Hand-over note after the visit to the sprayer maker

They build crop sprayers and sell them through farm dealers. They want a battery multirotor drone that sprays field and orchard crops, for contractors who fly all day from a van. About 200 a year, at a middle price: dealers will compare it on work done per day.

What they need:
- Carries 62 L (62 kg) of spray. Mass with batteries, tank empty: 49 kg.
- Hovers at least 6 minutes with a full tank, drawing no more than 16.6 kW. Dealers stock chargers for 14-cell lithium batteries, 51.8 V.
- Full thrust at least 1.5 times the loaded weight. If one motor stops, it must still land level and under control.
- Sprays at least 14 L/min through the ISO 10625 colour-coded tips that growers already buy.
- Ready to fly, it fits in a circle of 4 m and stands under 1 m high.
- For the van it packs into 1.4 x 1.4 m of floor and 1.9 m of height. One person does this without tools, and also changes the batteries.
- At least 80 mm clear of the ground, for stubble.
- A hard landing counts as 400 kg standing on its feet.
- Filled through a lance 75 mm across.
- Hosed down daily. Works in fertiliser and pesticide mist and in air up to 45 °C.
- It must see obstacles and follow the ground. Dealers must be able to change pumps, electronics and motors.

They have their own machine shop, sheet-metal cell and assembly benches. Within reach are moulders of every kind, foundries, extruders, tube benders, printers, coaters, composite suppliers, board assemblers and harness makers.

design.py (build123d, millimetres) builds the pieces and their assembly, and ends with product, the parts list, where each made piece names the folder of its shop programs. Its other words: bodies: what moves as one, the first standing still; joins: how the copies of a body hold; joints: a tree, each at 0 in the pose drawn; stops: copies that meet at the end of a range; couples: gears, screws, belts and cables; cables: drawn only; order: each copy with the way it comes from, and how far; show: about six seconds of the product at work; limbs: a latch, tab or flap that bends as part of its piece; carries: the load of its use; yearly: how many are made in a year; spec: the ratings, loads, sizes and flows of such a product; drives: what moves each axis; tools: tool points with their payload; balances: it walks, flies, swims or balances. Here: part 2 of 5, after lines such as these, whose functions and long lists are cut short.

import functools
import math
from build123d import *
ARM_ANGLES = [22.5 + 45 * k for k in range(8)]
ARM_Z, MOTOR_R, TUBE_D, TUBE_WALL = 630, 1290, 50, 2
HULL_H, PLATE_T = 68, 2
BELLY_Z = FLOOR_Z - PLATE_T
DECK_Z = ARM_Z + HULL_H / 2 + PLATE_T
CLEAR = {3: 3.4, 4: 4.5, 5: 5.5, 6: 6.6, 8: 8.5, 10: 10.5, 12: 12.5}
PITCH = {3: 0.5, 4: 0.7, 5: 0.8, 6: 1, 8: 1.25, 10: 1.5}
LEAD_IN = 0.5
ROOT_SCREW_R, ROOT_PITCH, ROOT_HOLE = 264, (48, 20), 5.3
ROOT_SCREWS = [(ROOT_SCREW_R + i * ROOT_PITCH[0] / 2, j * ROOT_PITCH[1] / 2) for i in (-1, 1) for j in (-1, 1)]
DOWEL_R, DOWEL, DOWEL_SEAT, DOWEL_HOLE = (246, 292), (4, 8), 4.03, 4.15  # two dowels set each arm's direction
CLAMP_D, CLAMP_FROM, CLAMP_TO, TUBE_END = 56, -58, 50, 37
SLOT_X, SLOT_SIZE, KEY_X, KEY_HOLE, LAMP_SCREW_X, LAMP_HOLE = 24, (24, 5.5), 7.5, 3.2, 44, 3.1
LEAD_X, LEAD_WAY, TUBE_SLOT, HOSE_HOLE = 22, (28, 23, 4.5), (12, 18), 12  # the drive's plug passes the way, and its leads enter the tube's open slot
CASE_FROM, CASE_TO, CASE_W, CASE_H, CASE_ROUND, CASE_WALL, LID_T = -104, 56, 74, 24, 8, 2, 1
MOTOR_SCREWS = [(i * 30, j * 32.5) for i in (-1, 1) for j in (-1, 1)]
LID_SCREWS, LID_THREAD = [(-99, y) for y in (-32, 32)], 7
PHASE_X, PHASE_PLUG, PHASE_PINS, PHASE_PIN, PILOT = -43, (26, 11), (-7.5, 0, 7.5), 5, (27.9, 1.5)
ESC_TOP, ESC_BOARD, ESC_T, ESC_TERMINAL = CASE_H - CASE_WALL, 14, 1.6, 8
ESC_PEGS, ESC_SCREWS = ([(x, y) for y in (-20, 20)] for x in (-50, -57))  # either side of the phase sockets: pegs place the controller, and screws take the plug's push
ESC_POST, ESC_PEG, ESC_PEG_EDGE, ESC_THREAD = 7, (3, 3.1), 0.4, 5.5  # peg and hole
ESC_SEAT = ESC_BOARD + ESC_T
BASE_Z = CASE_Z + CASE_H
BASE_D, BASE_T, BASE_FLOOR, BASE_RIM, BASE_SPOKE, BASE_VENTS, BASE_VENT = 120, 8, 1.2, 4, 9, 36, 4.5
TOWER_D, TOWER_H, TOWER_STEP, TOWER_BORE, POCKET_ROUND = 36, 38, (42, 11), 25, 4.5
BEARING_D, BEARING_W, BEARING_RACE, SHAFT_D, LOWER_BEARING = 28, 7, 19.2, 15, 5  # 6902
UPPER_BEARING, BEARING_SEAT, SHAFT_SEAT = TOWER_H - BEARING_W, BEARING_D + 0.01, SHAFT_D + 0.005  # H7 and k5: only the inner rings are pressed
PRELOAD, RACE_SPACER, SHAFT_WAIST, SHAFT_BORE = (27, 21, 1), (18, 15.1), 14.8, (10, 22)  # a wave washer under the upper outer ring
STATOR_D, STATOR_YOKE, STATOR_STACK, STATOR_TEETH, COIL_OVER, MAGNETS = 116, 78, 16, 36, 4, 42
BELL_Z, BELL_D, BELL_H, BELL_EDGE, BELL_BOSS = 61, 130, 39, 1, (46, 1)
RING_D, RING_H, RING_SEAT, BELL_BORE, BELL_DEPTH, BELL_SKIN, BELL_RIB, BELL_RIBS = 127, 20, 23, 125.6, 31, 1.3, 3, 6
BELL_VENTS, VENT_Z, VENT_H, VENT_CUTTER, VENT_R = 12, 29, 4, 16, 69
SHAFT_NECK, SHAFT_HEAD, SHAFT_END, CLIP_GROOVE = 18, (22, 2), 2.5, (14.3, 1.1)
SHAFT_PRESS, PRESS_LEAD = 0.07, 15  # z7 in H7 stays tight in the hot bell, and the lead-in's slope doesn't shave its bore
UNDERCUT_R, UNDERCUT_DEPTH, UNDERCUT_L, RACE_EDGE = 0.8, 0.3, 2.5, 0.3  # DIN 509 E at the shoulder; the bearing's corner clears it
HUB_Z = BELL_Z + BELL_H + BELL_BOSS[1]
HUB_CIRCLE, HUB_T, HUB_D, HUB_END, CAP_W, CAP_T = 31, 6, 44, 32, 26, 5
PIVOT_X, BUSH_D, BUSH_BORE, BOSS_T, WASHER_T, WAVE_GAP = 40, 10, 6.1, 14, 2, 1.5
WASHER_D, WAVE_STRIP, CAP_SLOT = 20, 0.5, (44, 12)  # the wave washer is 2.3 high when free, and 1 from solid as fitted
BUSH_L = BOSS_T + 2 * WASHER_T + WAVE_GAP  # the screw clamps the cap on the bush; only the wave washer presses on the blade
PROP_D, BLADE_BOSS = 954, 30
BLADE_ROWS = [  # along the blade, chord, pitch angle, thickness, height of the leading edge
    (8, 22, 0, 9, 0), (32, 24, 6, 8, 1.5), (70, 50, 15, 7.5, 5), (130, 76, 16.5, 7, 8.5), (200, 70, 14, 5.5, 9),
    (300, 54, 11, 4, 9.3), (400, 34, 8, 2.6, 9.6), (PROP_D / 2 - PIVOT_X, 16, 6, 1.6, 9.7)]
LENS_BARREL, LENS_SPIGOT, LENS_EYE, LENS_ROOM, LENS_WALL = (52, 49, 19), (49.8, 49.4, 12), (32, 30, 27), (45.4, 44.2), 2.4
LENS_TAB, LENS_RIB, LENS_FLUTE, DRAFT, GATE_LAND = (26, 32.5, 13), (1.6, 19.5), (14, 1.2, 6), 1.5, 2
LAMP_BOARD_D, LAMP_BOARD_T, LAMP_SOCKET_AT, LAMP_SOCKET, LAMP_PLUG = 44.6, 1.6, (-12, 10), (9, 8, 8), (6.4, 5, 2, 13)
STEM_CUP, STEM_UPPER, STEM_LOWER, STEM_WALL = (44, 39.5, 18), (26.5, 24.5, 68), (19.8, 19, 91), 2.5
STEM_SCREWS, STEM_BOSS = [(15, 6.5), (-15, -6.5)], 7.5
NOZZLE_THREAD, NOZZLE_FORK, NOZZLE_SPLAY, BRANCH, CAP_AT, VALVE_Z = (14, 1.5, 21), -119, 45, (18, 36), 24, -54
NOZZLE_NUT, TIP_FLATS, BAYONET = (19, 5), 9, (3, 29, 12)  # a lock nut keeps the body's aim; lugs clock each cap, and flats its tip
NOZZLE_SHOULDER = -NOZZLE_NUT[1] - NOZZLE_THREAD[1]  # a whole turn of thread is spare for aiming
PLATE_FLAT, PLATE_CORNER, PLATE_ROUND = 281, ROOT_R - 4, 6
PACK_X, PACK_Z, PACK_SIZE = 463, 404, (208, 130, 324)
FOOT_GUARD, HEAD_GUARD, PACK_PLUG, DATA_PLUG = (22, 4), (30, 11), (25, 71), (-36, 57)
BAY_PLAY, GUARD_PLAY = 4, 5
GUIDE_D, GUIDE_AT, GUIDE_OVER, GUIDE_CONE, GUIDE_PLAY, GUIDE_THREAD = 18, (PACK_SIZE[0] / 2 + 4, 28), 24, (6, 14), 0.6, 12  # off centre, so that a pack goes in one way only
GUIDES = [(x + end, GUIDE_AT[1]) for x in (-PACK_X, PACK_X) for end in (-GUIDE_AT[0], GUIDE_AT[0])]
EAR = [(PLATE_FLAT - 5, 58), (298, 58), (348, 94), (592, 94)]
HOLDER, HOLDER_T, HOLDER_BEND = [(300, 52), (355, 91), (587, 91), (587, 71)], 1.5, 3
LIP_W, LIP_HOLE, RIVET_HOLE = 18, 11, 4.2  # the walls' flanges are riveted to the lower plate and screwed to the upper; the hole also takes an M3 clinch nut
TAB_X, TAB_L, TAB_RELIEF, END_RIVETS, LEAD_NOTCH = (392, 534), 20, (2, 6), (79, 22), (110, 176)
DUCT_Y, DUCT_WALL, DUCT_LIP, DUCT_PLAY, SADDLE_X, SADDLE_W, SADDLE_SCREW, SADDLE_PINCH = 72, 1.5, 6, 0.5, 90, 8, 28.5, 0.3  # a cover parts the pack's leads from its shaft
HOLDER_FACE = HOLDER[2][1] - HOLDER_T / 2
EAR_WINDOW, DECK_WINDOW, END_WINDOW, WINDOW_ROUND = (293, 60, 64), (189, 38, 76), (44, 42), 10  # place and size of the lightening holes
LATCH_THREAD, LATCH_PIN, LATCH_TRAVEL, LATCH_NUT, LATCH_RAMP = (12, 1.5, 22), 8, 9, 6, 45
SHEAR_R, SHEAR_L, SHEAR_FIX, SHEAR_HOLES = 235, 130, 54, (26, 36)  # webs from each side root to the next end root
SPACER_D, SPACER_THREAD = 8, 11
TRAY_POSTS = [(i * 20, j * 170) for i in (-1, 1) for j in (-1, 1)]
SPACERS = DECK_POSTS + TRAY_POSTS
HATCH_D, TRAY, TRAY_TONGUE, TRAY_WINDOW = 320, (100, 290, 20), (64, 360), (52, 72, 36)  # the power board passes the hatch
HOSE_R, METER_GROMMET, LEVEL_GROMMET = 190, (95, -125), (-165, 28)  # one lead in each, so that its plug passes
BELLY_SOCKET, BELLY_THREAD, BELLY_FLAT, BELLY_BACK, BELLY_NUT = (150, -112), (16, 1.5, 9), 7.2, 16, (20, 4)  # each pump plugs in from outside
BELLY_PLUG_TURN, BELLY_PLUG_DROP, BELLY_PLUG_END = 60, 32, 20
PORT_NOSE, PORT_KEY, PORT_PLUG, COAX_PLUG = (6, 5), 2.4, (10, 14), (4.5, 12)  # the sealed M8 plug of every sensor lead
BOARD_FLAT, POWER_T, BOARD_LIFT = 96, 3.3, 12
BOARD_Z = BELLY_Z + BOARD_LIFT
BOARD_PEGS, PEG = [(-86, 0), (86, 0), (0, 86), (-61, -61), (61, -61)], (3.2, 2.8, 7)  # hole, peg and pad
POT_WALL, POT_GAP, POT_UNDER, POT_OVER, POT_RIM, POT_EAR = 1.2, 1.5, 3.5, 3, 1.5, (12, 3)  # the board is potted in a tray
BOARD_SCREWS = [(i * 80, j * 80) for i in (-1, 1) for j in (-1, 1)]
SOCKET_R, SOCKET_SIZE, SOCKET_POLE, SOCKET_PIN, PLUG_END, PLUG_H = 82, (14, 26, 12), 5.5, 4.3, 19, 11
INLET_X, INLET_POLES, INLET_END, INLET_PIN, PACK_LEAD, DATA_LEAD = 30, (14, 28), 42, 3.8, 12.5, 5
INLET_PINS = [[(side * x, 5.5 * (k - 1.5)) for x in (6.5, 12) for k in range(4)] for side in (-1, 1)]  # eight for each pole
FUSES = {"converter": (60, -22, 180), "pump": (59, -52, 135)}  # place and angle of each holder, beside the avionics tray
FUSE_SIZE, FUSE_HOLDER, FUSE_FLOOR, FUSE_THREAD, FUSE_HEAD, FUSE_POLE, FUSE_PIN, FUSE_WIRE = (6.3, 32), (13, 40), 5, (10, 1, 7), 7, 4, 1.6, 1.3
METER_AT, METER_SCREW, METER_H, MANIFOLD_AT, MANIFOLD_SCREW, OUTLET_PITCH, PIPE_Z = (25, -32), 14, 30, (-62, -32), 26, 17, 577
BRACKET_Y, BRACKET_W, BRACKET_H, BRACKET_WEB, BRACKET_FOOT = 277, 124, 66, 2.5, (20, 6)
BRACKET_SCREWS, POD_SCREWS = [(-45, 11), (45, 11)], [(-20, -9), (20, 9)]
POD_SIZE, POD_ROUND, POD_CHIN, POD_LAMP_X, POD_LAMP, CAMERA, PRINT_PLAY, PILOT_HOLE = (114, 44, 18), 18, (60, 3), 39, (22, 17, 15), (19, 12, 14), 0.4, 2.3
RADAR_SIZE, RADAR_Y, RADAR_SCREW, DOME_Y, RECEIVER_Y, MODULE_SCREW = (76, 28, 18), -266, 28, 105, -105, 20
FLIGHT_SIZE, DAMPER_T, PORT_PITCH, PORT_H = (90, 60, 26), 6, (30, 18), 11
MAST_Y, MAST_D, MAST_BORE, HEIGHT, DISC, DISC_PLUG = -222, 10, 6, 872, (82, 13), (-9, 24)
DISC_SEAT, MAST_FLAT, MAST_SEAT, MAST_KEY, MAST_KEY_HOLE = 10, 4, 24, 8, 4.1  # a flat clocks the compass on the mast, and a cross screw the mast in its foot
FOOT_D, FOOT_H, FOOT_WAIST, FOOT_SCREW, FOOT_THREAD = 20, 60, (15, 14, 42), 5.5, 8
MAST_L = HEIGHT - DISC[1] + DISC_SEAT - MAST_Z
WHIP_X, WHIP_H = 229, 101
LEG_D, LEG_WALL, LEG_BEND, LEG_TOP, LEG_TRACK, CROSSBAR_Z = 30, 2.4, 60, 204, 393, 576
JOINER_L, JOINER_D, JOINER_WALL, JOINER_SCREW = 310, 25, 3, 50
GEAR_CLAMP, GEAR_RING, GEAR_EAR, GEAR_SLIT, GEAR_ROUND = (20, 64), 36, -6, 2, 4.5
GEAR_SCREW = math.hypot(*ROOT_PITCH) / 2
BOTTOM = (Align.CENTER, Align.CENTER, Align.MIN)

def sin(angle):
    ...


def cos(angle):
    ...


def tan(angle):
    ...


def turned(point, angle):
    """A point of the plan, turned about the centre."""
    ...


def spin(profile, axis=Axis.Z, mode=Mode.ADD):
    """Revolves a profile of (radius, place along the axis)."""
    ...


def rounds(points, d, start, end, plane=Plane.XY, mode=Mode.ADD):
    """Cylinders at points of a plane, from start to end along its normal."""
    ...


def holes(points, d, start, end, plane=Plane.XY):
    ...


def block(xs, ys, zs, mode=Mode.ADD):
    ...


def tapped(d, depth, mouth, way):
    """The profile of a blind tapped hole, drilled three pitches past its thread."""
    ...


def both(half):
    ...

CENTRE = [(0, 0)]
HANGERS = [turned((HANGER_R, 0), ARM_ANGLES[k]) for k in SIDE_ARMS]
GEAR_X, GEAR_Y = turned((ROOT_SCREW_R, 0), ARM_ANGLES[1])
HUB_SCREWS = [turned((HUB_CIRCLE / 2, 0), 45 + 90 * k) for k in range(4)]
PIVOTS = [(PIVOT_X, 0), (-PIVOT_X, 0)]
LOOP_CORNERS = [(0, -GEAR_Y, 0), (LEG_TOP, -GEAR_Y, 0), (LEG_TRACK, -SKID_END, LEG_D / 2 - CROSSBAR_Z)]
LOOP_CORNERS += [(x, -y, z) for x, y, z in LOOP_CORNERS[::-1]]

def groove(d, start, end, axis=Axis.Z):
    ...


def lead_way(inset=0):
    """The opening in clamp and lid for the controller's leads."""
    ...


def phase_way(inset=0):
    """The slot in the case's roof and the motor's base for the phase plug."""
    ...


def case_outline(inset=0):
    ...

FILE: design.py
@functools.cache
def make_case_lid():
    """Bedded in silicone sealant on the case's rim."""
    with BuildPart() as lid:
        extrude(case_outline(), LID_T)
        holes(MOTOR_SCREWS, CLEAR[4], 0, LID_T)
        holes(LID_SCREWS, CLEAR[3], 0, LID_T)
        extrude(lead_way(), LID_T, mode=Mode.SUBTRACT)
    return lid.part


def sectors(inner, outer, angles, rib, corner):
    """The pockets between ribs that run out at the angles."""
    with BuildSketch() as pockets:
        Circle(outer / 2)
        Circle(inner / 2, mode=Mode.SUBTRACT)
        for angle in angles:
            Rectangle(outer, rib, rotation=angle, align=(Align.MIN, Align.CENTER), mode=Mode.SUBTRACT)
        straight = [v for e in pockets.edges().filter_by(GeomType.LINE) for v in e.vertices()]
        fillet(straight, corner)
    return pockets.sketch


def base_pockets():
    return sectors(TOWER_STEP[0] + 2, BASE_D - 2 * BASE_RIM, [math.degrees(math.atan2(y, x)) for x, y in MOTOR_SCREWS], BASE_SPOKE, POCKET_ROUND)


BASE_OUTSIDE = [(TOWER_D / 2 - LEAD_IN, TOWER_H), (TOWER_D / 2, TOWER_H - LEAD_IN), (TOWER_D / 2, TOWER_STEP[1]), (TOWER_STEP[0] / 2, TOWER_STEP[1]), (TOWER_STEP[0] / 2, BASE_T), (BASE_D / 2, BASE_T), (BASE_D / 2, 0)]
UPPER_SEAT = [(BEARING_D / 2 + LEAD_IN, TOWER_H), (BEARING_SEAT / 2, TOWER_H - LEAD_IN), (BEARING_SEAT / 2, UPPER_BEARING - PRELOAD[2]), (TOWER_BORE / 2, UPPER_BEARING - PRELOAD[2])]
LOWER_SEAT = [(BEARING_D / 2 + LEAD_IN, 0), (BEARING_SEAT / 2, LEAD_IN), (BEARING_SEAT / 2, LOWER_BEARING + BEARING_W), (TOWER_BORE / 2, LOWER_BEARING + BEARING_W)]
BASE_VENT_R = BASE_D / 2 - BASE_RIM - 1


@functools.cache
def make_motor_base():
    """A disc whose vents also drain it, with the tower that holds both bearings and the stator."""
    with BuildPart() as base:
        spin([*BASE_OUTSIDE, *LOWER_SEAT, *UPPER_SEAT[::-1]])
        with BuildSketch(Plane.XY.offset(BASE_FLOOR)):
            add(base_pockets())
        extrude(amount=BASE_T - BASE_FLOOR, mode=Mode.SUBTRACT)
        with BuildSketch(Plane.XY.offset(BASE_T)):
            with PolarLocations(BASE_VENT_R + 5, BASE_VENTS):
                SlotCenterToCenter(10, BASE_VENT)
        extrude(amount=BASE_FLOOR - BASE_T, mode=Mode.SUBTRACT)
        holes(MOTOR_SCREWS, 4, 0, BASE_T)
        extrude(phase_way(), BASE_T, mode=Mode.SUBTRACT)
    return base.part


BELL_TOP = BELL_H + BELL_BOSS[1]
BELL_OUTSIDE = [(BELL_BOSS[0] / 2, BELL_TOP), (BELL_BOSS[0] / 2, BELL_H), (BELL_D / 2 - BELL_EDGE, BELL_H), (BELL_D / 2, BELL_H - BELL_EDGE), (BELL_D / 2, 0)]
BELL_INSIDE = [(RING_D / 2 + 0.3, 0), (RING_D / 2, 0.3), (RING_D / 2, RING_SEAT), (BELL_BORE / 2, RING_SEAT), (BELL_BORE / 2, BELL_DEPTH), (SHAFT_NECK / 2, BELL_DEPTH)]


def bell_pockets():
    return sectors(HUB_D, BELL_BORE - 0.6, [360 * k / BELL_RIBS for k in range(BELL_RIBS)], BELL_RIB, POCKET_ROUND)


@functools.cache
def make_motor_bell():
    """The outer rotor; its ribs fan air out through the vents."""
    with BuildPart() as bell:
        spin([*BELL_OUTSIDE, *BELL_INSIDE, (SHAFT_NECK / 2, BELL_TOP)])
        with BuildSketch(Plane.XY.offset(BELL_DEPTH)):
            add(bell_pockets())
        extrude(amount=BELL_H - BELL_SKIN - BELL_DEPTH, mode=Mode.SUBTRACT)
        holes([turned((VENT_R, 0), 360 * (k + 0.5) / BELL_VENTS) for k in range(BELL_VENTS)], VENT_CUTTER, VENT_Z, VENT_Z + VENT_H)
        holes(HUB_SCREWS, 4, BELL_DEPTH, BELL_TOP)
    return bell.part


SHAFT_TOP = HUB_Z - BASE_Z
NECK_R = (SHAFT_NECK + SHAFT_PRESS) / 2
SHAFT_PROFILE = [  # z from the motor's seat
    (SHAFT_D / 2 - LEAD_IN, SHAFT_END), (SHAFT_SEAT / 2, SHAFT_END + LEAD_IN), (SHAFT_SEAT / 2, TOWER_H), (NECK_R - LEAD_IN, TOWER_H), (NECK_R, TOWER_H + LEAD_IN / tan(PRESS_LEAD)),
    (NECK_R, SHAFT_TOP), (SHAFT_HEAD[0] / 2, SHAFT_TOP), (SHAFT_HEAD[0] / 2, SHAFT_TOP + SHAFT_HEAD[1])]
UNDERCUT = [(SHAFT_SEAT / 2, TOWER_H - UNDERCUT_L), (SHAFT_D / 2 - UNDERCUT_DEPTH, TOWER_H - UNDERCUT_L + UNDERCUT_DEPTH / tan(15)), (SHAFT_D / 2 - UNDERCUT_DEPTH, TOWER_H)]
SHAFT_RELIEF = (LOWER_BEARING + BEARING_W + 1, UPPER_BEARING - 1)


@functools.cache
def make_motor_shaft():
    """Turned from bar that is sold quenched and tempered to 800 MPa. It is solid through the upper bearing and its shoulder, where 15 N m of rotor moment give 51 MPa, and about 100 in the undercut."""
    with BuildPart() as shaft:
        spin([(0, SHAFT_END), *SHAFT_PROFILE, (0, SHAFT_TOP + SHAFT_HEAD[1])])
        with BuildSketch(Plane.XZ) as undercut:
            Polygon(*UNDERCUT, (NECK_R, TOWER_H), (NECK_R, UNDERCUT[0][1]), align=None)
            fillet(undercut.vertices().sort_by_distance((*UNDERCUT[-1], 0))[0], UNDERCUT_R)
        revolve(axis=Axis.Z, mode=Mode.SUBTRACT)
        groove(CLIP_GROOVE[0], LOWER_BEARING - CLIP_GROOVE[1], LOWER_BEARING)
        groove(SHAFT_WAIST, *SHAFT_RELIEF)
        r, top = SHAFT_BORE[0] / 2, SHAFT_END + SHAFT_BORE[1]
        spin([(0, SHAFT_END), (r, SHAFT_END), (r, top), (0, top + r / tan(59))], mode=Mode.SUBTRACT)
    return shaft.part


RACE_SPACER_L = UPPER_BEARING - LOWER_BEARING - BEARING_W


@functools.cache
def make_race_spacer():
    """Stands between the inner rings, so that the lower one is pressed home on it and no ball is loaded."""
    with BuildPart() as spacer:
        rounds(CENTRE, RACE_SPACER[0], 0, RACE_SPACER_L)
        holes(CENTRE, RACE_SPACER[1], 0, RACE_SPACER_L)
    return spacer.part


def hub_outline():
    """Two tangent-sided lobes on a round middle."""
    big, small = HUB_D / 2, HUB_END / 2
    lean = math.degrees(math.acos((big - small) / PIVOT_X))
    with BuildSketch() as outline:
        Circle(big)
        with Locations(PIVOTS):
            Circle(small)
        for side in (1, -1):
            flank = [(side * big * cos(lean), big * sin(lean)), (side * (PIVOT_X + small * cos(lean)), small * sin(lean))]
            Polygon(*(flank + [(x, -y) for x, y in flank[::-1]])[::-side], align=None)
    return outline.sketch


@functools.cache
def make_hub_plate():
    with BuildPart() as plate:
        extrude(hub_outline(), HUB_T)
        holes(CENTRE, SHAFT_HEAD[0] + 0.1, 0, HUB_T)
        holes(HUB_SCREWS, CLEAR[4], 0, HUB_T)
        holes(PIVOTS, 6, 0, HUB_T)
    return plate.part


COUNTERSINK = 13.5


def hub_cap_outline():
    with BuildSketch() as outline:
        SlotCenterToCenter(2 * PIVOT_X, CAP_W)
        SlotOverall(*CAP_SLOT, mode=Mode.SUBTRACT)
    return outline.sketch


@functools.cache
def make_hub_cap():
    with BuildPart() as plate:
        extrude(hub_cap_outline(), CAP_T)
        with Locations([(x, y, CAP_T) for x, y in PIVOTS]):
            CounterSinkHole(CLEAR[6] / 2, COUNTERSINK / 2, counter_sink_angle=90)
    return plate.part


@functools.cache
def make_blade_bush():
    with BuildPart() as bush:
        rounds(CENTRE, BUSH_D, 0, BUSH_L)
        chamfer(bush.edges().filter_by(GeomType.CIRCLE), 0.3)
        holes(CENTRE, BUSH_BORE, 0, BUSH_L)
    return bush.part


def aerofoil(x, chord, pitch, thickness, height):
    """A cambered section at x, pivoted 35% behind its leading edge."""
    stations = (1, 0.8, 0.55, 0.3, 0.12, 0.03)
    half = lambda s: 0.3 + 5 * (thickness - 0.6) * (0.2969 * s**0.5 - 0.126 * s - 0.3516 * s**2 + 0.2843 * s**3 - 0.1036 * s**4)
    camber = lambda s: 0.1 * chord * s * (1 - s) * min(pitch / 10, 1)
    points = [(s, camber(s) + half(s)) for s in stations] + [(0, 0)] + [(s, camber(s) - half(s)) for s in stations[::-1]]
    points = [(x, (0.35 - s) * chord * cos(pitch) - h * sin(pitch), height - s * chord * sin(pitch) + h * cos(pitch)) for s, h in points]
    return Face(Wire([Edge.make_spline(points, parameters=list(range(len(points)))), Edge.make_line(points[-1], points[0])]))


@functools.cache
def make_blade_ccw():
    """Bought in matched pairs; z = 0 midway through the boss."""
    with BuildPart() as blade:
        loft([aerofoil(*row) for row in BLADE_ROWS])
        rounds(CENTRE, BLADE_BOSS, *both(BOSS_T / 2))
        holes(CENTRE, BUSH_D + 0.1, *both(BUSH_L / 2))
    return blade.part


@functools.cache
def make_blade_cw():
    with BuildPart() as blade:
        add(make_blade_ccw())
        mirror(about=Plane.XZ, mode=Mode.REPLACE)
    return blade.part


def lens_outside():
    barrel, spigot, eye = LENS_BARREL, LENS_SPIGOT, LENS_EYE
    with BuildPart() as lens:
        spin([(0, -spigot[2]), (spigot[1] / 2, -spigot[2]), (spigot[0] / 2, 0), (barrel[0] / 2, 0), (barrel[0] / 2, GATE_LAND), (barrel[1] / 2, barrel[2]), (eye[0] / 2, barrel[2]), (eye[1] / 2, eye[2]), (0, eye[2])])
        fillet([e for e in lens.edges().filter_by(GeomType.CIRCLE) if round(2 * e.radius, 1) in (barrel[1], eye[1])], 3)
        with BuildSketch():
            with Locations((0, -LENS_TAB[1] / 2)):
                RectangleRounded(LENS_TAB[0], LENS_TAB[1], 3)
        extrude(amount=LENS_TAB[2], taper=DRAFT)
        cutter, deep, low = LENS_FLUTE
        with Locations([turned((barrel[0] / 2 + cutter / 2 - deep - 0.4, 0, low), 30 * k) for k in range(-1, 8)]):
            Cone(cutter / 2, cutter / 2 + barrel[2] * tan(4), barrel[2], align=BOTTOM, mode=Mode.SUBTRACT)
    return lens.part


def lens_room():
    """What the core forms: the hollow with three ribs that carry the board, and the tab's pocket."""
    barrel, eye, wall = LENS_BARREL, LENS_EYE, LENS_WALL
    with BuildPart() as room:
        spin([(0, -LENS_SPIGOT[2]), (LENS_ROOM[0] / 2, -LENS_SPIGOT[2]), (LENS_ROOM[1] / 2, barrel[2] - wall), (eye[0] / 2 - wall, barrel[2] - wall), (eye[1] / 2 - wall, eye[2] - wall), (0, eye[2] - wall)])
        with BuildSketch():
            with PolarLocations(LENS_RIB[1] + 3, 3, 90):
                Rectangle(6, LENS_RIB[0])
        extrude(amount=barrel[2], taper=-DRAFT / 2, mode=Mode.SUBTRACT)
        with BuildSketch():
            with Locations((0, wall - LENS_TAB[1] + 5)):
                RectangleRounded(LENS_TAB[0] - 2 * wall, 10, 1)
            Circle(barrel[0] / 2 - 1, mode=Mode.SUBTRACT)
        extrude(amount=LENS_TAB[2] - wall, taper=DRAFT)
    return room.part


@functools.cache
def make_lamp_lens():
    with BuildPart() as lens:
        add(lens_outside())
        add(lens_room(), mode=Mode.SUBTRACT)
        holes([(0, LAMP_SCREW_X - CLAMP_TO)], LAMP_HOLE, *both(CLAMP_D / 2), Plane.YZ)
    return lens.part


@functools.cache
def make_lamp_board():
    """Its back lies open to the tube, and is coated once the socket is soldered on."""
    with BuildPart() as board:
        rounds(CENTRE, LAMP_BOARD_D, 0, LAMP_BOARD_T)
    return board.part


def stem_outside():
    cup, upper, lower = STEM_CUP, STEM_UPPER, STEM_LOWER
    with BuildPart() as stem:
        spin([(0, 0), (cup[0] / 2, 0), (cup[0] / 2, -GATE_LAND), (cup[1] / 2, -cup[2]), (upper[0] / 2, -cup[2]), (upper[1] / 2, -upper[2]), (lower[0] / 2, -upper[2]), (lower[1] / 2, -lower[2]), (0, -lower[2])])
    return stem.part


def stem_room(thread=NOZZLE_THREAD[0], draft=0):
    """The hose's way, the nozzle's thread and the screw holes; the mould's core has a thinner, drafted end for tapping."""
    cup, upper, lower, wall = STEM_CUP, STEM_UPPER, STEM_LOWER, STEM_WALL
    grip = NOZZLE_THREAD[2]
    with BuildPart() as room:
        spin([(0, 0), (cup[0] / 2 - wall, 0), (cup[1] / 2 - wall, wall - cup[2]), (upper[0] / 2 - wall, wall - cup[2]), (upper[1] / 2 - wall, wall - upper[2]),
              (lower[0] / 2 - wall, wall - upper[2]), (NOZZLE_THREAD[0] / 2, grip - lower[2]), (thread / 2, grip - lower[2] - 1), (thread / 2 - grip * tan(draft), -lower[2]), (0, -lower[2])])
        with BuildSketch():
            with PolarLocations(math.hypot(*STEM_SCREWS[0]) + 5, 2, math.degrees(math.atan2(*STEM_SCREWS[0][::-1]))):
                SlotCenterToCenter(10, STEM_BOSS)
        extrude(amount=wall - cup[2], taper=-DRAFT, mode=Mode.SUBTRACT)
        with Locations([(x, y, -cup[2]) for x, y in STEM_SCREWS]):
            Cone(CLEAR[3] / 2, CLEAR[3] / 2 + cup[2] * tan(DRAFT / 2), cup[2], align=BOTTOM)
    return room.part


@functools.cache
def make_drop_stem():
    with BuildPart() as stem:
        add(stem_outside())
        add(stem_room(), mode=Mode.SUBTRACT)
    return stem.part


# ================================================================ centre frame
def plate_outline():
    """An octagon with an ear on each side, through which a pack hangs."""
    with BuildSketch() as outline:
        RegularPolygon(PLATE_FLAT, 8, major_radius=False, rotation=22.5)
        RegularPolygon(PLATE_CORNER, 8, major_radius=False, mode=Mode.INTERSECT)
        ear = [(x, -y) for x, y in EAR] + EAR[::-1]
        Polygon(*ear, align=None)
        Polygon(*[(-x, -y) for x, y in ear], align=None)
        fillet(outline.vertices(), PLATE_ROUND)
    return outline.sketch


def pair(points):
    return [turned(p, a) for a in (0, 180) for p in points]


def guard_places(size, proud):
    """The middles of a pack's four corner guards."""
    return GridLocations(PACK_SIZE[0] + 2 * proud - size, PACK_SIZE[1] + 2 * proud - size, 2, 2)


def flatted(d, flat):
    """A round with one flat, which keys a plug or socket."""
    with BuildSketch() as outline:
        Circle(d / 2)
        with Locations((flat + d / 2, 0)):
            Rectangle(d, d, mode=Mode.SUBTRACT)
    return outline.sketch


def plate_sketch(upper):
    around = lambda points: [turned(p, a) for a in ARM_ANGLES for p in points]
    bores = [(around(ROOT_SCREWS), ROOT_HOLE), (SPACERS, CLEAR[4])]
    if upper:
        bores += [(CENTRE, HATCH_D), (RADAR_BOLTS + HOLDER_BOLTS, CLEAR[3]), (FOOT_BOLTS + WEB_BOLTS + around([(ROOT_SCREW_R, 0)]), CLEAR[4]), ([(x, 0) for x in both(WHIP_X)], CLEAR[6]), (GUIDES, GUIDE_D + 0.2)]
    else:
        brackets = pair([(x, y - BRACKET_Y) for x, y in BRACKET_SCREWS])
        bores += [(MANIFOLD_BOLTS + brackets, CLEAR[4]), (METER_BOLTS, CLINCH_HOLE), (HANGERS, CLEAR[8]), (BOARD_SCREWS, STANDOFF_HOLE), ([(0, TERRAIN_Y)], LEAD_BORE), (GROMMETS, GROMMET_HOLE),
                  (around([(r, 0) for r in DOWEL_R]), DOWEL_HOLE), (WALL_BOLTS, RIVET_HOLE), (GUIDES, CLEAR[5])]
    with BuildSketch() as plate:
        add(plate_outline())
        with Locations([(x, 0) for x in both(PACK_X)]):
            Rectangle(PACK_SIZE[0] + BAY_PLAY, PACK_SIZE[1] + BAY_PLAY, mode=Mode.SUBTRACT)
            with guard_places(*FOOT_GUARD):
                RectangleRounded(FOOT_GUARD[0] + GUARD_PLAY, FOOT_GUARD[0] + GUARD_PLAY, 3, mode=Mode.SUBTRACT)
            if not upper:
                RectangleRounded(*LEAD_NOTCH, 5, mode=Mode.SUBTRACT)
        with PolarLocations(EAR_WINDOW[0], 2):
            RectangleRounded(*EAR_WINDOW[1:], WINDOW_ROUND, mode=Mode.SUBTRACT)
        if upper:
            with PolarLocations(DECK_WINDOW[0], len(ARM_ANGLES), ARM_ANGLES[0]):
                RectangleRounded(*DECK_WINDOW[1:], WINDOW_ROUND, mode=Mode.SUBTRACT)
        else:
            with Locations(GUIDES):
                Circle(GUIDE_D / 2 - 1.5)
            add([half * Pos(BELLY_SOCKET) * Rot(0, 0, BELLY_PLUG_TURN) * flatted(BELLY_THREAD[0] + 0.3, BELLY_FLAT + 0.15) for half in HALVES], mode=Mode.SUBTRACT)
        for points, d in bores:
            with Locations(points):
                Circle(d / 2, mode=Mode.SUBTRACT)
    return plate.sketch


STANDOFF_HOLE, CLINCH_HOLE, LEAD_BORE, GROMMET_HOLE = 4.2, 5.4, PORT_PLUG[0] + 2, 14
TAB_Y = HOLDER[2][1] + HOLDER_T / 2 - LIP_HOLE
HOLDER_BOLTS = pair([(x, y) for y in both(TAB_Y) for x in TAB_X])
WEB_BOLTS = [turned((SHEAR_R - LIP_HOLE, y), 45 + 90 * k) for k in range(4) for y in both(SHEAR_FIX)]
WALL_BOLTS = HOLDER_BOLTS + WEB_BOLTS
FOOT_BOLTS = [(x, MAST_Y) for x in both(FOOT_SCREW)]

METER_BOLTS = pair([(METER_AT[0], METER_AT[1] + y) for y in both(METER_SCREW)])
MANIFOLD_BOLTS = pair([(MANIFOLD_AT[0] + x, MANIFOLD_AT[1]) for x in both(MANIFOLD_SCREW)])
RADAR_BOLTS = [(x, RADAR_Y) for x in both(RADAR_SCREW)]
MODULE_BOLTS = [(x, y) for y in (DOME_Y, RECEIVER_Y) for x in both(MODULE_SCREW)]
TERRAIN_Y = BRACKET_Y - BRACKET_SCREWS[0][1]
GROMMETS = [turned((HOSE_R, 0), a) for a in ARM_ANGLES] + pair([METER_GROMMET]) + [LEVEL_GROMMET]
SADDLE_SCREWS = [(x, z) for x in both(SADDLE_X) for z in both(SADDLE_SCREW)]


def make_lower_plate():
    with BuildPart() as plate:
        extrude(plate_sketch(False), PLATE_T)
    return plate.part


def make_upper_plate():
    with BuildPart() as plate:
        extrude(plate_sketch(True), PLATE_T)
    return plate.part


def channel(width, height, radius):
    """The section of a bent channel that opens toward +y; width is over its flanges, and y = 0 under its web."""
    x, mid = (width - HOLDER_T) / 2, HOLDER_T / 2
    with BuildSketch() as section:
        with BuildLine():
            FilletPolyline((-x, height), (-x, mid), (x, mid), (x, height), radius=radius + mid)
        trace(line_width=HOLDER_T)
    return section.sketch


@functools.cache
def make_holder_side():
    """The wall before or behind a pack, with two flanges on each plate; z = 0 midway between the plates."""
    face = HOLDER[2][1] + HOLDER_T / 2
    with BuildPart() as wall:
        with BuildSketch():
            with BuildLine():
                FilletPolyline(*HOLDER, radius=HOLDER_BEND + HOLDER_T / 2)
            trace(line_width=HOLDER_T)
        extrude(amount=HULL_H / 2, both=True)
        with Locations([(x, face, z) for x in TAB_X for z in both(HULL_H / 2)]):
            Box(TAB_L + 2 * TAB_RELIEF[0], 4 * HOLDER_T, 2 * TAB_RELIEF[1], mode=Mode.SUBTRACT)
        with BuildSketch(*[Plane.YZ.offset(x) for x in TAB_X]):
            with Locations(Pos(face, 0) * Rot(0, 0, 90)):
                add(channel(HULL_H, LIP_W, HOLDER_BEND))
        extrude(amount=TAB_L / 2, both=True)
        holes([(x, TAB_Y) for x in TAB_X], RIVET_HOLE, *both(HULL_H / 2))
        holes([(END_RIVETS[0], z) for z in both(END_RIVETS[1])], RIVET_HOLE, HOLDER[2][0] - HOLDER_T, HOLDER[2][0] + HOLDER_T, Plane.YZ)
        holes([(PACK_X + x, z) for x, z in SADDLE_SCREWS], CLEAR[3], -face, -HOLDER_FACE, Plane.XZ)
    return wall.part


POWER_LEADS_Z = [BOARD_Z + POWER_T + lift for lift in INLET_POLES]
DATA_LEADS_Z = {1: POWER_LEADS_Z[0] - 13, -1: POWER_LEADS_Z[1] + 13}  # under the right pack's leads, and over the left's


@functools.cache
def make_lead_cover():  # between the plates, before each pack
    """Walls the leads off from the pack's shaft and closes the lower plate's notch; its inner saddle clamps them to the holder. y = 0 on the holder's wall."""
    face, high = HOLDER_FACE - DUCT_Y, HULL_H / 2 - DUCT_PLAY
    with BuildPart() as cover:
        block(both(PACK_SIZE[0] / 2), (face - DUCT_WALL, face), both(high))
        block(both(LEAD_NOTCH[0] / 2 - 2 * DUCT_PLAY), (face - DUCT_WALL, face), (-HULL_H / 2 - DUCT_LIP, 0))
        with BuildSketch(*[Plane.YZ.offset(x) for x in both(SADDLE_X)]):
            Rectangle(face - DUCT_WALL, 2 * high, align=(Align.MIN, Align.CENTER))
            for d, levels in ((PACK_LEAD, POWER_LEADS_Z), (DATA_LEAD, DATA_LEADS_Z.values())):
                with Locations([(-SADDLE_PINCH, z - ARM_Z) for z in levels]):
                    SlotCenterToCenter(d, d, mode=Mode.SUBTRACT)
        extrude(amount=SADDLE_W / 2, both=True)
        holes(SADDLE_SCREWS, PILOT_HOLE, -10, 0, Plane.XZ)
    return cover.part


@functools.cache
def make_holder_end():
    """The outer wall, riveted inside both sides; it carries the latch."""
    with BuildPart() as wall:
        with BuildSketch():
            Rectangle(HULL_H, 2 * (HOLDER[2][1] - HOLDER_BEND - HOLDER_T))
        extrude(amount=PLATE_T)
        holes(CENTRE, CLEAR[12], 0, PLATE_T)
        holes([(0, y) for y in both(END_WINDOW[0])], END_WINDOW[1], 0, PLATE_T)
        holes([(z, y) for z in both(END_RIVETS[1]) for y in both(END_RIVETS[0])], RIVET_HOLE, 0, PLATE_T)
    return wall.part


@functools.cache
def make_shear_web():
    """A channel that leads the weight of tank and packs from the side roots to the end roots, which stand on the gear; x = 0 on its outer face."""
    fixings = [(-LIP_HOLE, y) for y in both(SHEAR_FIX)]
    with BuildPart() as web:
        with BuildSketch(Plane.XZ):
            add(channel(HULL_H, LIP_W, HOLDER_BEND), rotation=90)
        extrude(amount=SHEAR_L / 2, both=True)
        holes([(y, 0) for y in both(SHEAR_HOLES[0])], SHEAR_HOLES[1], -HOLDER_T, 0, Plane.YZ)
        holes(fixings, CLINCH_HOLE, 0, HULL_H / 2)
        holes(fixings, RIVET_HOLE, -HULL_H / 2, 0)
    return web.part


GUIDE_L = HULL_H + PLATE_T + GUIDE_OVER
GUIDE_PROFILE = [(GUIDE_CONE[0] / 2, GUIDE_L), (GUIDE_D / 2, GUIDE_L - GUIDE_CONE[1]), (GUIDE_D / 2, 0)]


@functools.cache
def make_pack_guide():
    """A pointed post that runs in a groove of the pack's end; it finds a pack that is set down 8 mm aside."""
    with BuildPart() as guide:
        spin([(0, GUIDE_L), *GUIDE_PROFILE, (0, 0)])
        spin(tapped(5, GUIDE_THREAD, 0, 1), mode=Mode.SUBTRACT)
    return guide.part


def tray_windows():
    with BuildSketch() as windows:
        with Locations([(0, y) for y in both(TRAY_WINDOW[0])]):
            RectangleRounded(*TRAY_WINDOW[1:], WINDOW_ROUND)
    return windows.sketch


def make_avionics_tray():
    """A channel across the hatch; z = 0 on the deck."""
    width, length, depth = TRAY
    x, mid = (width - HOLDER_T) / 2, HOLDER_T / 2
    with BuildPart() as tray:
        with BuildSketch(Plane.XZ):
            with BuildLine():
                FilletPolyline((-x, HOLDER_T - depth), (-x, mid), (x, mid), (x, HOLDER_T - depth), radius=HOLDER_BEND + mid)
            trace(line_width=HOLDER_T)
        extrude(amount=length / 2, both=True)
        with BuildSketch():
            RectangleRounded(*TRAY_TONGUE, PLATE_ROUND)
        extrude(amount=HOLDER_T)
        extrude(tray_windows(), HOLDER_T, mode=Mode.SUBTRACT)
        holes(TRAY_POSTS, CLEAR[4], 0, HOLDER_T)
        holes(MODULE_BOLTS, CLEAR[3], 0, HOLDER_T)
    return tray.part


@functools.cache
def make_spacer():
    with BuildPart() as spacer:
        rounds(CENTRE, SPACER_D, 0, HULL_H)
        chamfer(spacer.edges().filter_by(GeomType.CIRCLE), LEAD_IN)
        spin(tapped(4, SPACER_THREAD, 0, 1), mode=Mode.SUBTRACT)
        spin(tapped(4, SPACER_THREAD, HULL_H, -1), mode=Mode.SUBTRACT)
    return spacer.part


SOCKET_PINS = [turned((SOCKET_R, y), a) for a in ARM_ANGLES for y in both(SOCKET_POLE)]
FUSE_PINS = pair([(x + pole * cos(a), y + pole * sin(a)) for x, y, a in FUSES.values() for pole in both(FUSE_POLE)])


def make_power_board():
    with BuildPart() as board:
        with BuildSketch():
            RegularPolygon(BOARD_FLAT, 8, major_radius=False)
        extrude(amount=POWER_T)
        holes(BOARD_PEGS, PEG[0], 0, POWER_T)
        holes(SOCKET_PINS, SOCKET_PIN, 0, POWER_T)
        holes(FUSE_PINS, FUSE_PIN, 0, POWER_T)
        holes(pair([(INLET_X + x, y) for pole in INLET_PINS for x, y in pole]), INLET_PIN, 0, POWER_T)
    return board.part


@functools.cache
def make_board_tray():
    """The potting's shell, with pegs that place the board and ears for four standoffs; z = 0 under the board."""
    floor, rim = -POT_UNDER - POT_WALL, POWER_T + POT_OVER + POT_RIM
    with BuildPart() as tray:
        with BuildSketch(Plane.XY.offset(floor)):
            RegularPolygon(BOARD_FLAT + POT_GAP + POT_WALL, 8, major_radius=False)
        extrude(amount=rim - floor)
        with BuildSketch():
            with PolarLocations(math.hypot(*BOARD_SCREWS[0]) - POT_EAR[0], 4, 45):
                SlotCenterToCenter(2 * POT_EAR[0], POT_EAR[0])
        extrude(amount=POT_EAR[1])
        with BuildSketch(Plane.XY.offset(-POT_UNDER)):
            RegularPolygon(BOARD_FLAT + POT_GAP, 8, major_radius=False)
        extrude(amount=rim + POT_UNDER, mode=Mode.SUBTRACT)
        rounds(BOARD_PEGS, PEG[2], -POT_UNDER, 0)
        rounds(BOARD_PEGS, PEG[1], 0, POWER_T)
        holes(BOARD_SCREWS, CLEAR[3], 0, POT_EAR[1])
    return tray.part


BRACKET_PROFILE = [(0, 0), (BRACKET_FOOT[0], 0), BRACKET_FOOT, (BRACKET_WEB + 2, BRACKET_FOOT[1]), (BRACKET_WEB, BRACKET_FOOT[1] + 2), (BRACKET_WEB, BRACKET_H), (0, BRACKET_H)]
BRACKET_LEADS = [(x, HULL_H / 2) for x in (-POD_LAMP_X, 0, POD_LAMP_X)]
BRACKET_HOLES = [(x, HULL_H / 2 + z) for x, z in POD_SCREWS]


@functools.cache
def make_sensor_bracket():
    """An angle behind the canopy's notch at each end: it carries the nose pod or the rear radar."""
    with BuildPart() as bracket:
        with BuildSketch(Plane.YZ):
            Polygon(*BRACKET_PROFILE, align=None)
        extrude(amount=BRACKET_W / 2, both=True)
        holes(BRACKET_SCREWS, 4, 0, BRACKET_FOOT[1])
        holes([(0, BRACKET_SCREWS[0][1])], LEAD_BORE, 0, BRACKET_FOOT[1])
        holes(BRACKET_LEADS, LEAD_BORE, -BRACKET_WEB, 0, Plane.XZ)
        holes(BRACKET_HOLES, CLEAR[3], -BRACKET_WEB, 0, Plane.XZ)
    return bracket.part


def make_nose_pod():
    """Holds the camera between two lamps; z runs forward from its back."""
    width, height, depth = POD_SIZE
    lamps = [(x, 0) for x in both(POD_LAMP_X)]
    with BuildPart() as pod:
        with BuildSketch():
            RectangleRounded(width, height, POD_ROUND)
            with Locations((0, -POD_CHIN[1])):
                RectangleRounded(POD_CHIN[0], height, 6)
        extrude(amount=depth)
        fillet(pod.edges().group_by(Axis.Z)[-1], 2)
        holes(lamps, POD_LAMP[0] + PRINT_PLAY, 0, POD_LAMP[2])
        holes(lamps, POD_LAMP[1] + PRINT_PLAY, 0, depth)
        block(both((CAMERA[0] + PRINT_PLAY) / 2), both((CAMERA[0] + PRINT_PLAY) / 2), (0, CAMERA[2]), Mode.SUBTRACT)
        holes(CENTRE, CAMERA[1] + PRINT_PLAY, 0, depth)
        holes(POD_SCREWS, PILOT_HOLE, 0, 12)
    return pod.part


def make_mast_foot():
    """A socket that stands through the canopy's well; its two screws point the mast's cross screw ahead."""
    with BuildPart() as foot:
        rounds(CENTRE, FOOT_D, 0, FOOT_H)
        groove(*FOOT_WAIST)
        spin([(0, FOOT_H), *FOOT_SOCKET, (0, FOOT_H - MAST_SEAT)], mode=Mode.SUBTRACT)
        holes([(x, 0) for x in both(FOOT_SCREW)], 4, 0, FOOT_THREAD)
        holes([(x, 0) for x in both(FOOT_SCREW)], 4 - PITCH[4], 0, FOOT_THREAD + 3 * PITCH[4])
        holes([(0, FOOT_H - MAST_KEY)], 4, 0, FOOT_D / 2, Plane.XZ)
    return foot.part


FOOT_SOCKET = [(MAST_D / 2 + LEAD_IN, FOOT_H), (MAST_D / 2 + 0.05, FOOT_H - LEAD_IN), (MAST_D / 2 + 0.05, FOOT_H - MAST_SEAT)]


def make_mast():
    with BuildPart() as mast:
        rounds(CENTRE, MAST_D, 0, MAST_L)
        holes(CENTRE, MAST_BORE, 0, MAST_L)
        holes([(0, MAST_SEAT - MAST_KEY)], MAST_KEY_HOLE, 0, MAST_D, Plane.XZ)
        block(both(MAST_D), (-MAST_D, -MAST_FLAT), (MAST_L - DISC_SEAT, MAST_L), Mode.SUBTRACT)
    return mast.part


def make_damper_pad():
    with BuildPart() as pad:
        with BuildSketch():
            RectangleRounded(FLIGHT_SIZE[0] - 6, FLIGHT_SIZE[1] - 6, 6)
            RectangleRounded(FLIGHT_SIZE[0] - 34, FLIGHT_SIZE[1] - 34, 4, mode=Mode.SUBTRACT)
        extrude(amount=DAMPER_T)
    return pad.part


# ================================================================ landing gear
@functools.cache
def make_landing_loop():
    """Half a crossbar, a leg, the skid, a leg and half a crossbar in one tube; z = 0 at the crossbars."""
    with BuildPart() as loop:
        with BuildLine() as path:
            FilletPolyline(*LOOP_CORNERS, radius=LEG_BEND)
        with BuildSketch(Plane(LOOP_CORNERS[0], z_dir=(1, 0, 0))):
            Circle(LEG_D / 2)
            Circle(LEG_D / 2 - LEG_WALL, mode=Mode.SUBTRACT)
        sweep(path=path.wire())
        for side in (1, -1):
            holes([(JOINER_SCREW, 0)], ROOT_HOLE, side * GEAR_Y, side * (GEAR_Y - LEG_D), Plane.XZ)
    return loop.part


JOINER_PROFILE = [(JOINER_D / 2 - 1, JOINER_L / 2), (JOINER_D / 2, JOINER_L / 2 - 1)]


@functools.cache
def make_crossbar_joiner():
    """Bonded and screwed in the ends of both loops."""
    with BuildPart() as joiner:
        half = [(JOINER_D / 2 - JOINER_WALL, JOINER_L / 2), *JOINER_PROFILE]
        spin(half + [(r, -x) for r, x in half[::-1]], Axis.X)
        holes([(x, 0) for x in both(JOINER_SCREW)], 5, -JOINER_D, 0, Plane.XZ)
    return joiner.part


GEAR_TOP = BELLY_Z - CROSSBAR_Z


def gear_clamp_outline():
    with BuildSketch() as outline:
        Circle(GEAR_RING / 2)
        with Locations((0, (GEAR_TOP + GEAR_EAR) / 2)):
            RectangleRounded(GEAR_CLAMP[1], GEAR_TOP - GEAR_EAR, 1.5)
        fillet(outline.vertices().filter_by(lambda v: abs(v.Y - GEAR_EAR) < 0.01 and abs(v.X) < GEAR_RING / 2), GEAR_ROUND)
    return outline.sketch


@functools.cache
def make_gear_clamp():
    """A slit ring; one of its two screws draws it shut."""
    with BuildPart() as clamp:
        with BuildSketch(Plane.YZ):
            add(gear_clamp_outline())
            Circle(LEG_D / 2, mode=Mode.SUBTRACT)
            with Locations((GEAR_CLAMP[1] / 2, GEAR_SLIT)):
                Rectangle(GEAR_CLAMP[1], GEAR_SLIT, mode=Mode.SUBTRACT)
        extrude(amount=GEAR_CLAMP[0] / 2, both=True)
        holes([(0, y) for y in both(GEAR_SCREW)], CLEAR[5], GEAR_EAR, GEAR_TOP)
    return clamp.part


# ================================================================ bought units
@functools.cache
def make_stator():
    """A wound stack on a spoked hub; z = 0 on the tower's step."""
    low, high, tip = 3, 3 + STATOR_STACK, STATOR_D / 2 - 1.5
    with BuildPart() as stator:
        with BuildSketch(Plane.XY.offset(low)):
            Circle(STATOR_D / 2)
            Circle(tip, mode=Mode.SUBTRACT)
            with PolarLocations(tip, STATOR_TEETH, 180 / STATOR_TEETH):
                Rectangle(5, 2, mode=Mode.SUBTRACT)
            Circle(STATOR_YOKE / 2 + 4)
            add(sectors(TOWER_STEP[0], STATOR_YOKE - 4, range(0, 360, 60), 4, 3), mode=Mode.SUBTRACT)
        extrude(amount=STATOR_STACK)
        with PolarLocations((STATOR_YOKE / 2 + 3 + tip + 0.5) / 2, STATOR_TEETH):
            with Locations((0, 0, (low + high) / 2)):
                Box(tip - STATOR_YOKE / 2 - 2.5, 6.8, STATOR_STACK + 2 * COIL_OVER)
        rounds(CENTRE, TOWER_STEP[0] - 1, 0, high + 3)
        holes(CENTRE, TOWER_D + 0.05, 0, high + 3)
    return stator.part


@functools.cache
def make_magnet_ring():
    yoke = RING_D / 2 - 2
    with BuildPart() as ring:
        rounds(CENTRE, RING_D - 0.06, 0, RING_H)
        holes(CENTRE, 2 * yoke, 0, RING_H)
        with PolarLocations(yoke - 1.25, MAGNETS):
            with Locations((0, 0, RING_H / 2)):
                Box(3.1, 7.5, STATOR_STACK + 1)
    return ring.part


@functools.cache
def make_bearing_inner():
    with BuildPart() as ring:
        spin([(SHAFT_D / 2, 0), (BEARING_RACE / 2, 0), (BEARING_RACE / 2, BEARING_W), (SHAFT_D / 2, BEARING_W)])
        chamfer(ring.edges().filter_by(GeomType.CIRCLE).group_by(SortBy.RADIUS)[0], RACE_EDGE)
    return ring.part


@functools.cache
def make_bearing_outer():
    """With its balls and seals."""
    inner, rim, outer = BEARING_RACE / 2 + 0.1, BEARING_D / 2 - 2.4, BEARING_D / 2
    with BuildPart() as ring:
        spin([(inner, 0.3), (rim, 0.3), (rim, 0), (outer, 0), (outer, BEARING_W), (rim, BEARING_W), (rim, BEARING_W - 0.3), (inner, BEARING_W - 0.3)])
    return ring.part


@functools.cache
def make_circlip():  # DIN 471
    with BuildPart() as clip:
        rounds([(-0.5, 0)], 17.8, -1, 0)
        rounds([(8.6, y) for y in both(2.6)], 3.8, -1, 0)
        holes(CENTRE, CLIP_GROOVE[0], -1, 0)
        holes([(8.8, y) for y in both(2.6)], 1.7, -1, 0)
        block((0, 12), both(0.6), (-1, 0), Mode.SUBTRACT)
    return clip.part


@functools.cache
def make_speed_controller():
    """A coated board: switches against the case's roof, capacitors and terminals below; z from the lid."""
    with BuildPart() as esc:
        block((CASE_FROM + 8, CASE_TO - 8), both(26), (ESC_BOARD, ESC_SEAT))
        block((-28, 42), both(24), (ESC_TOP - 2.5, ESC_TOP))
        with Locations((7, 0, ESC_BOARD)):
            with GridLocations(11.5, 16, 6, 3):
                Box(9.5, 11, ESC_TOP - ESC_BOARD - 1, align=BOTTOM)
        rounds([(y, ESC_BOARD - 5.5) for y in (-16, 0, 16)], 12.5, CASE_FROM + 10, CASE_FROM + 42, Plane.YZ)
        block((LEAD_X - 9, LEAD_X + 9), both(11), (ESC_TERMINAL, ESC_BOARD))
        block((-14, 0), both(7), (ESC_BOARD - 2, ESC_BOARD))
        with BuildSketch(Plane.XY.offset(ESC_TERMINAL)):
            add(phase_way(-1))
        extrude(amount=ESC_TOP - 1.5 - ESC_TERMINAL)
        with Locations([(PHASE_X, y, ESC_TOP - 1.5) for y in PHASE_PINS]):
            CounterSinkHole(PHASE_PIN / 2, PHASE_PIN / 2 + 1, ESC_TOP - 2.5 - ESC_TERMINAL, 60)
        holes(ESC_PEGS, ESC_PEG[1], ESC_BOARD, ESC_SEAT)
        holes(ESC_SCREWS, CLEAR[3], ESC_BOARD, ESC_SEAT)
    return esc.part


PHASE_HEAD, PHASE_LEAD = BASE_FLOOR + 4, 4


@functools.cache
def make_phase_plug():
    """Three bullet pins, soldered over the ends of the stator's leads, in a rubber body. It mates as the motor is set down, and its rib seals the case's roof; z = 0 under the motor."""
    with BuildPart() as plug:
        for inset, low, high in ((0, -CASE_WALL - 1, BASE_FLOOR), (-1.2, BASE_FLOOR, PHASE_HEAD), (-0.5, -1.5, -0.5)):
            with BuildSketch(Plane.XY.offset(low)):
                add(phase_way(inset))
            extrude(amount=high - low)
        rounds([(PHASE_X, y) for y in PHASE_PINS], PHASE_PIN, ESC_TERMINAL + 2 - CASE_H, 0)
        chamfer(plug.edges().group_by(Axis.Z)[0], 0.4)
        holes([(PHASE_X, y) for y in PHASE_PINS], PHASE_LEAD, -CASE_H, PHASE_HEAD)
    return plug.part


LEAD_HOLES = [((LEAD_X, y), 5) for y in both(SOCKET_POLE)] + [((LEAD_X - 6, 0), 3), ((LEAD_X + 6, 0), 2.5)]


@functools.cache
def make_lead_seal():
    """Moulded on the controller's leads, and snapped into the lid; z = 0 on the lid."""
    with BuildPart() as seal:
        for inset, low, high in ((-1.5, 0, 1.5), (0, -LID_T, 0), (-0.5, -LID_T - 1, -LID_T)):
            with BuildSketch(Plane.XY.offset(low)):
                add(lead_way(inset))
            extrude(amount=high - low)
        for point, d in LEAD_HOLES:
            holes([point], d, -LID_T - 1, 1.5)
    return seal.part


@functools.cache
def make_preload_washer():
    with BuildPart() as washer:
        rounds(CENTRE, PRELOAD[0], 0, PRELOAD[2])
        holes(CENTRE, PRELOAD[1], 0, PRELOAD[2])
    return washer.part


@functools.cache
def make_wave_washer():  # drawn at its fitted height
    """One bow: its crown lies on the nylon washer, and its ends on the hub cap."""
    with BuildPart() as spring:
        with BuildSketch(Plane.XZ):
            with BuildLine():
                rim, r = WAVE_GAP - WAVE_STRIP, WASHER_D / 2
                for lift in (0, WAVE_STRIP):
                    ThreePointArc((-r, rim + lift), (0, lift), (r, rim + lift))
                for x in both(r):
                    Line((x, rim), (x, WAVE_GAP))
            make_face()
        extrude(amount=WASHER_D / 2, both=True)
        add(washer(CLEAR[10], WASHER_D - 0.2, WAVE_GAP + 1).moved(Pos(0, 0, -0.5)), mode=Mode.INTERSECT)
    return spring.part


def branches():
    return [Pos(0, 0, NOZZLE_FORK) * Rot(180 + a, 0, 0) for a in both(NOZZLE_SPLAY)]


@functools.cache
def make_nozzle_body():
    """A push-in inlet, a bleed plug, the anti-drip valve and a twin outlet. It is turned until the valve points out along the arm, and locked; z = 0 at the stem's end."""
    thread, _, grip = NOZZLE_THREAD
    with BuildPart() as body:
        spin([(0, grip), (thread / 2, grip), (thread / 2, NOZZLE_SHOULDER), (9.5, NOZZLE_SHOULDER), (9.5, -20), (16, -20), (16, -25), (11, -25), (12.5, -80), (15, -82), (15, -104), (10, -110), (10, NOZZLE_FORK), (0, NOZZLE_FORK)])
        block(both(5), both(22), (-108, -84))
        block(both(19), both(4), (-96, -84))
        rounds([(0, NOZZLE_SHOULDER - 4)], 7, 0, 19, Plane.YZ)
        with Locations(Plane.YZ.location * Pos(0, VALVE_Z, 0)):
            Cylinder(12, 18, align=BOTTOM)
            with Locations((0, 0, 16)):
                Cylinder(18, 16, align=BOTTOM)
                Box(41, 5, 16, align=BOTTOM)
                Box(5, 41, 16, align=BOTTOM)
            with Locations((0, 0, 32)):
                Cone(15, 8, 22, align=BOTTOM)
        with Locations(*branches()):
            Cylinder(BRANCH[0] / 2, BRANCH[1], align=BOTTOM)
            with Locations((0, 0, BAYONET[1])):
                Cylinder(BAYONET[0] / 2, 2 * BAYONET[2], rotation=(0, 90, 0))
        holes(CENTRE, 8, -4, grip)
        holes(CENTRE, 6, NOZZLE_FORK - 2, 0)
        with Locations(*branches()):
            Cylinder(2.5, BRANCH[1], align=BOTTOM, mode=Mode.SUBTRACT)
    return body.part


@functools.cache
def make_nozzle_cap():
    """A quarter-turn cap with two wings; z along its branch."""
    with BuildPart() as cap:
        spin([(BRANCH[0] / 2, CAP_AT), (16, CAP_AT), (16, 42), (12, 47), (6, 47), (6, BRANCH[1] + 2), (BRANCH[0] / 2, BRANCH[1] + 2)])
        for side in (1, -1):
            block(both(3), (side * 13, side * 23), (CAP_AT + 4, 45))
            block((side * 13, side * 19), both(4), (CAP_AT, 38))
            block(both(6), (side * TIP_FLATS / 2, side * 7), (BRANCH[1] + 2, 47))
        holes([(0, BAYONET[1])], BAYONET[0], *both(BAYONET[2]), Plane.YZ)
    return cap.part


@functools.cache
def make_nozzle_nut():
    """z = 0 at the stem's end."""
    with BuildPart() as nut:
        with BuildSketch():
            RegularPolygon(NOZZLE_NUT[0] / 2, 6, major_radius=False)
            Circle(NOZZLE_THREAD[0] / 2, mode=Mode.SUBTRACT)
        extrude(amount=-NOZZLE_NUT[1])
    return nut.part


@functools.cache
def make_nozzle_tip():
    """ISO 10625 flat fan, 110 degrees, size 02. Slot and flats lie across the branches' splay: the two fans part, and their edges stay 24 degrees under the horizontal."""
    with BuildPart() as tip:
        spin([(2, BRANCH[1]), (7.5, BRANCH[1]), (7.5, BRANCH[1] + 2), (6, BRANCH[1] + 2), (6, 51), (4.5, 53), (0.6, 53), (0.6, 50), (2, 48)])
        block(both(6), both(0.6), (51, 53), Mode.SUBTRACT)
        for side in (1, -1):
            block(both(7), (side * TIP_FLATS / 2, side * 7), (BRANCH[1] + 2, 53), Mode.SUBTRACT)
    return tip.part


PLUG_NOSE, PLUG_POLE, GRIP_WELL = (36, 18, 14), (9, 8), (104, 60, 32)


def plug_nose(play=0):
    """The pack plug's shroud; one cut corner keys it."""
    x, y = PLUG_NOSE[0] / 2, PLUG_NOSE[1] / 2
    with BuildSketch() as nose:
        Polygon((-x, -y), (x, -y), (x, y - 5), (x - 5, y), (-x, y), align=None)
        if play:
            offset(amount=play, kind=Kind.INTERSECTION)
    return nose.sketch


@functools.cache
def make_pack():
    """A hard case with corner guards, a handle over a finger well, charge lamps and a guide groove in each end; the upper guards rest on the deck."""
    width, depth, height = PACK_SIZE
    face, r = Plane.XZ.offset(depth / 2), (GUIDE_D + GUIDE_PLAY) / 2
    with BuildPart() as pack:
        with BuildSketch():
            RectangleRounded(width, depth, 4)
        extrude(amount=height)
        for (size, proud), low, high in ((FOOT_GUARD, -4, 21), (HEAD_GUARD, DECK_Z - PACK_Z, height + 1)):
            with BuildSketch(Plane.XY.offset(low)):
                with guard_places(size, proud):
                    RectangleRounded(size, size, 5)
            extrude(amount=high - low)
        with BuildSketch(Plane.XZ) as waists:  # the upper guards narrow under the lid, and the lower ones are bevelled
            upper, lower = (width / 2 + proud - size for size, proud in (HEAD_GUARD, FOOT_GUARD))
            Polygon((upper, height - 10), (upper, DECK_Z - PACK_Z), (upper + 8, DECK_Z - PACK_Z), (upper + 8, height - 34), align=None)
            Polygon((lower, 21), (lower, 14), (lower + 7, 21), align=None)
            mirror(about=Plane.YZ)
        for side in (1, -1):
            extrude(Pos(0, side * depth / 2, 0) * waists.sketch, HEAD_GUARD[1], dir=(0, side, 0), mode=Mode.SUBTRACT)
        with BuildSketch(Plane.XY.offset(height)):
            RectangleRounded(*GRIP_WELL[:2], 12)
        extrude(amount=-GRIP_WELL[2], mode=Mode.SUBTRACT)
        block(both(62), both(10), (height, height + 8))
        holes([(x, -45) for x in (-18, -6, 6, 18)], 5, height - 1, height)
        with BuildSketch(face, Plane.XZ.offset(1 - depth / 2)):  # the lid's seam and a sunk panel
            with Locations((0, height - 24)):
                Rectangle(width - 2 * HEAD_GUARD[0], 1.5)
            with Locations([(x, DECK_Z - PACK_Z + 19) for x in both(66)]):
                Rectangle(1.5, 38)
            with Locations((0, 140)):
                RectangleRounded(150, 64, 6)
        extrude(amount=-1, mode=Mode.SUBTRACT)
        with Locations([(x, GUIDE_AT[1]) for x in both(GUIDE_AT[0])]):
            Cylinder(r, height, align=BOTTOM, mode=Mode.SUBTRACT)
            Cone(r + 4, r, 5, align=BOTTOM, mode=Mode.SUBTRACT)
        for side in (1, -1):
            holes([(0, ARM_Z - PACK_Z)], LATCH_PIN + 2, side * (width / 2 - 10), side * width / 2, Plane.YZ)
        holes([DATA_PLUG], 8, depth / 2 - 14, depth / 2, Plane.XZ)
        with BuildSketch(face):
            with Locations(PACK_PLUG):
                add(plug_nose(0.2))
                with Locations([(x, 0) for x in both(PLUG_POLE[0])]):
                    Circle(PLUG_POLE[1] / 2, mode=Mode.SUBTRACT)
        extrude(amount=-PLUG_NOSE[2] - 1, mode=Mode.SUBTRACT)
    return pack.part


@functools.cache
def make_pack_plug():
    """An anti-spark plug with a finger notch; its live contacts are sockets, sunk in a keyed and sealed shroud. y = 0 on the pack's face."""
    with BuildPart() as plug:
        with BuildSketch(Plane.XZ):
            RectangleRounded(45, 50, 3)
            with Locations((0, -25)):
                Rectangle(12, 26, mode=Mode.SUBTRACT)
        extrude(amount=18)
        with BuildSketch(Plane.XZ.offset(18)):  # two grip grooves
            with Locations((0, 6), (0, 15)):
                SlotOverall(28, 2.5)
        extrude(amount=-1, mode=Mode.SUBTRACT)
        for play, long in ((0, PLUG_NOSE[2]), (0.2, 3)):  # the shroud, and at its root a rubber rib that fills its play
            with BuildSketch(Plane.XZ):
                add(plug_nose(play))
                with Locations([(x, 0) for x in both(PLUG_POLE[0])]):
                    Circle(PLUG_POLE[1] / 2, mode=Mode.SUBTRACT)
            extrude(amount=-long)
    return plug.part


@functools.cache
def make_data_plug():
    with BuildPart() as plug:
        with BuildSketch(Plane.XZ):
            RectangleRounded(22, 20, 2)
        extrude(amount=15)
        rounds(CENTRE, 8, -13, 0, Plane.XZ)
    return plug.part


LATCH_X = HOLDER[-1][0] - HOLDER_T / 2
LATCH_NOSE = LATCH_NUT - LATCH_THREAD[2]
LATCH_TIP = LATCH_NOSE - LATCH_TRAVEL


@functools.cache
def make_latch_body():
    """A spring latch, set by a nut on each side of the holder's wall; z = 0 on that wall."""
    with BuildPart() as body:
        rounds(CENTRE, LATCH_THREAD[0], LATCH_NOSE, LATCH_NUT)
        with BuildSketch(Plane.XY.offset(LATCH_NUT)):
            RegularPolygon(7, 6, major_radius=False)
        extrude(amount=6)
        holes(CENTRE, LATCH_PIN + 0.1, LATCH_NOSE, LATCH_NUT + 6)
        holes(CENTRE, LATCH_PIN + 1.6, -8, LATCH_TRAVEL - 6)
    return body.part


@functools.cache
def make_latch_pin():
    """Guided against turning; the pack's lower edge runs down the ramp on its upper side and pushes it back."""
    r = LATCH_PIN / 2
    with BuildPart() as pin:
        spin([(0, LATCH_TIP), (r, LATCH_TIP), (r, -8), (r + 0.7, -8), (r + 0.7, -6), (r, -6), (r, 12.5), (7, 12.5), (7, 22), (11.5, 25), (11.5, 29), (0, 31)])
        split(bisect_by=Plane((r - 0.5, 0, LATCH_TIP), z_dir=(cos(LATCH_RAMP), 0, sin(LATCH_RAMP))))
    return pin.part
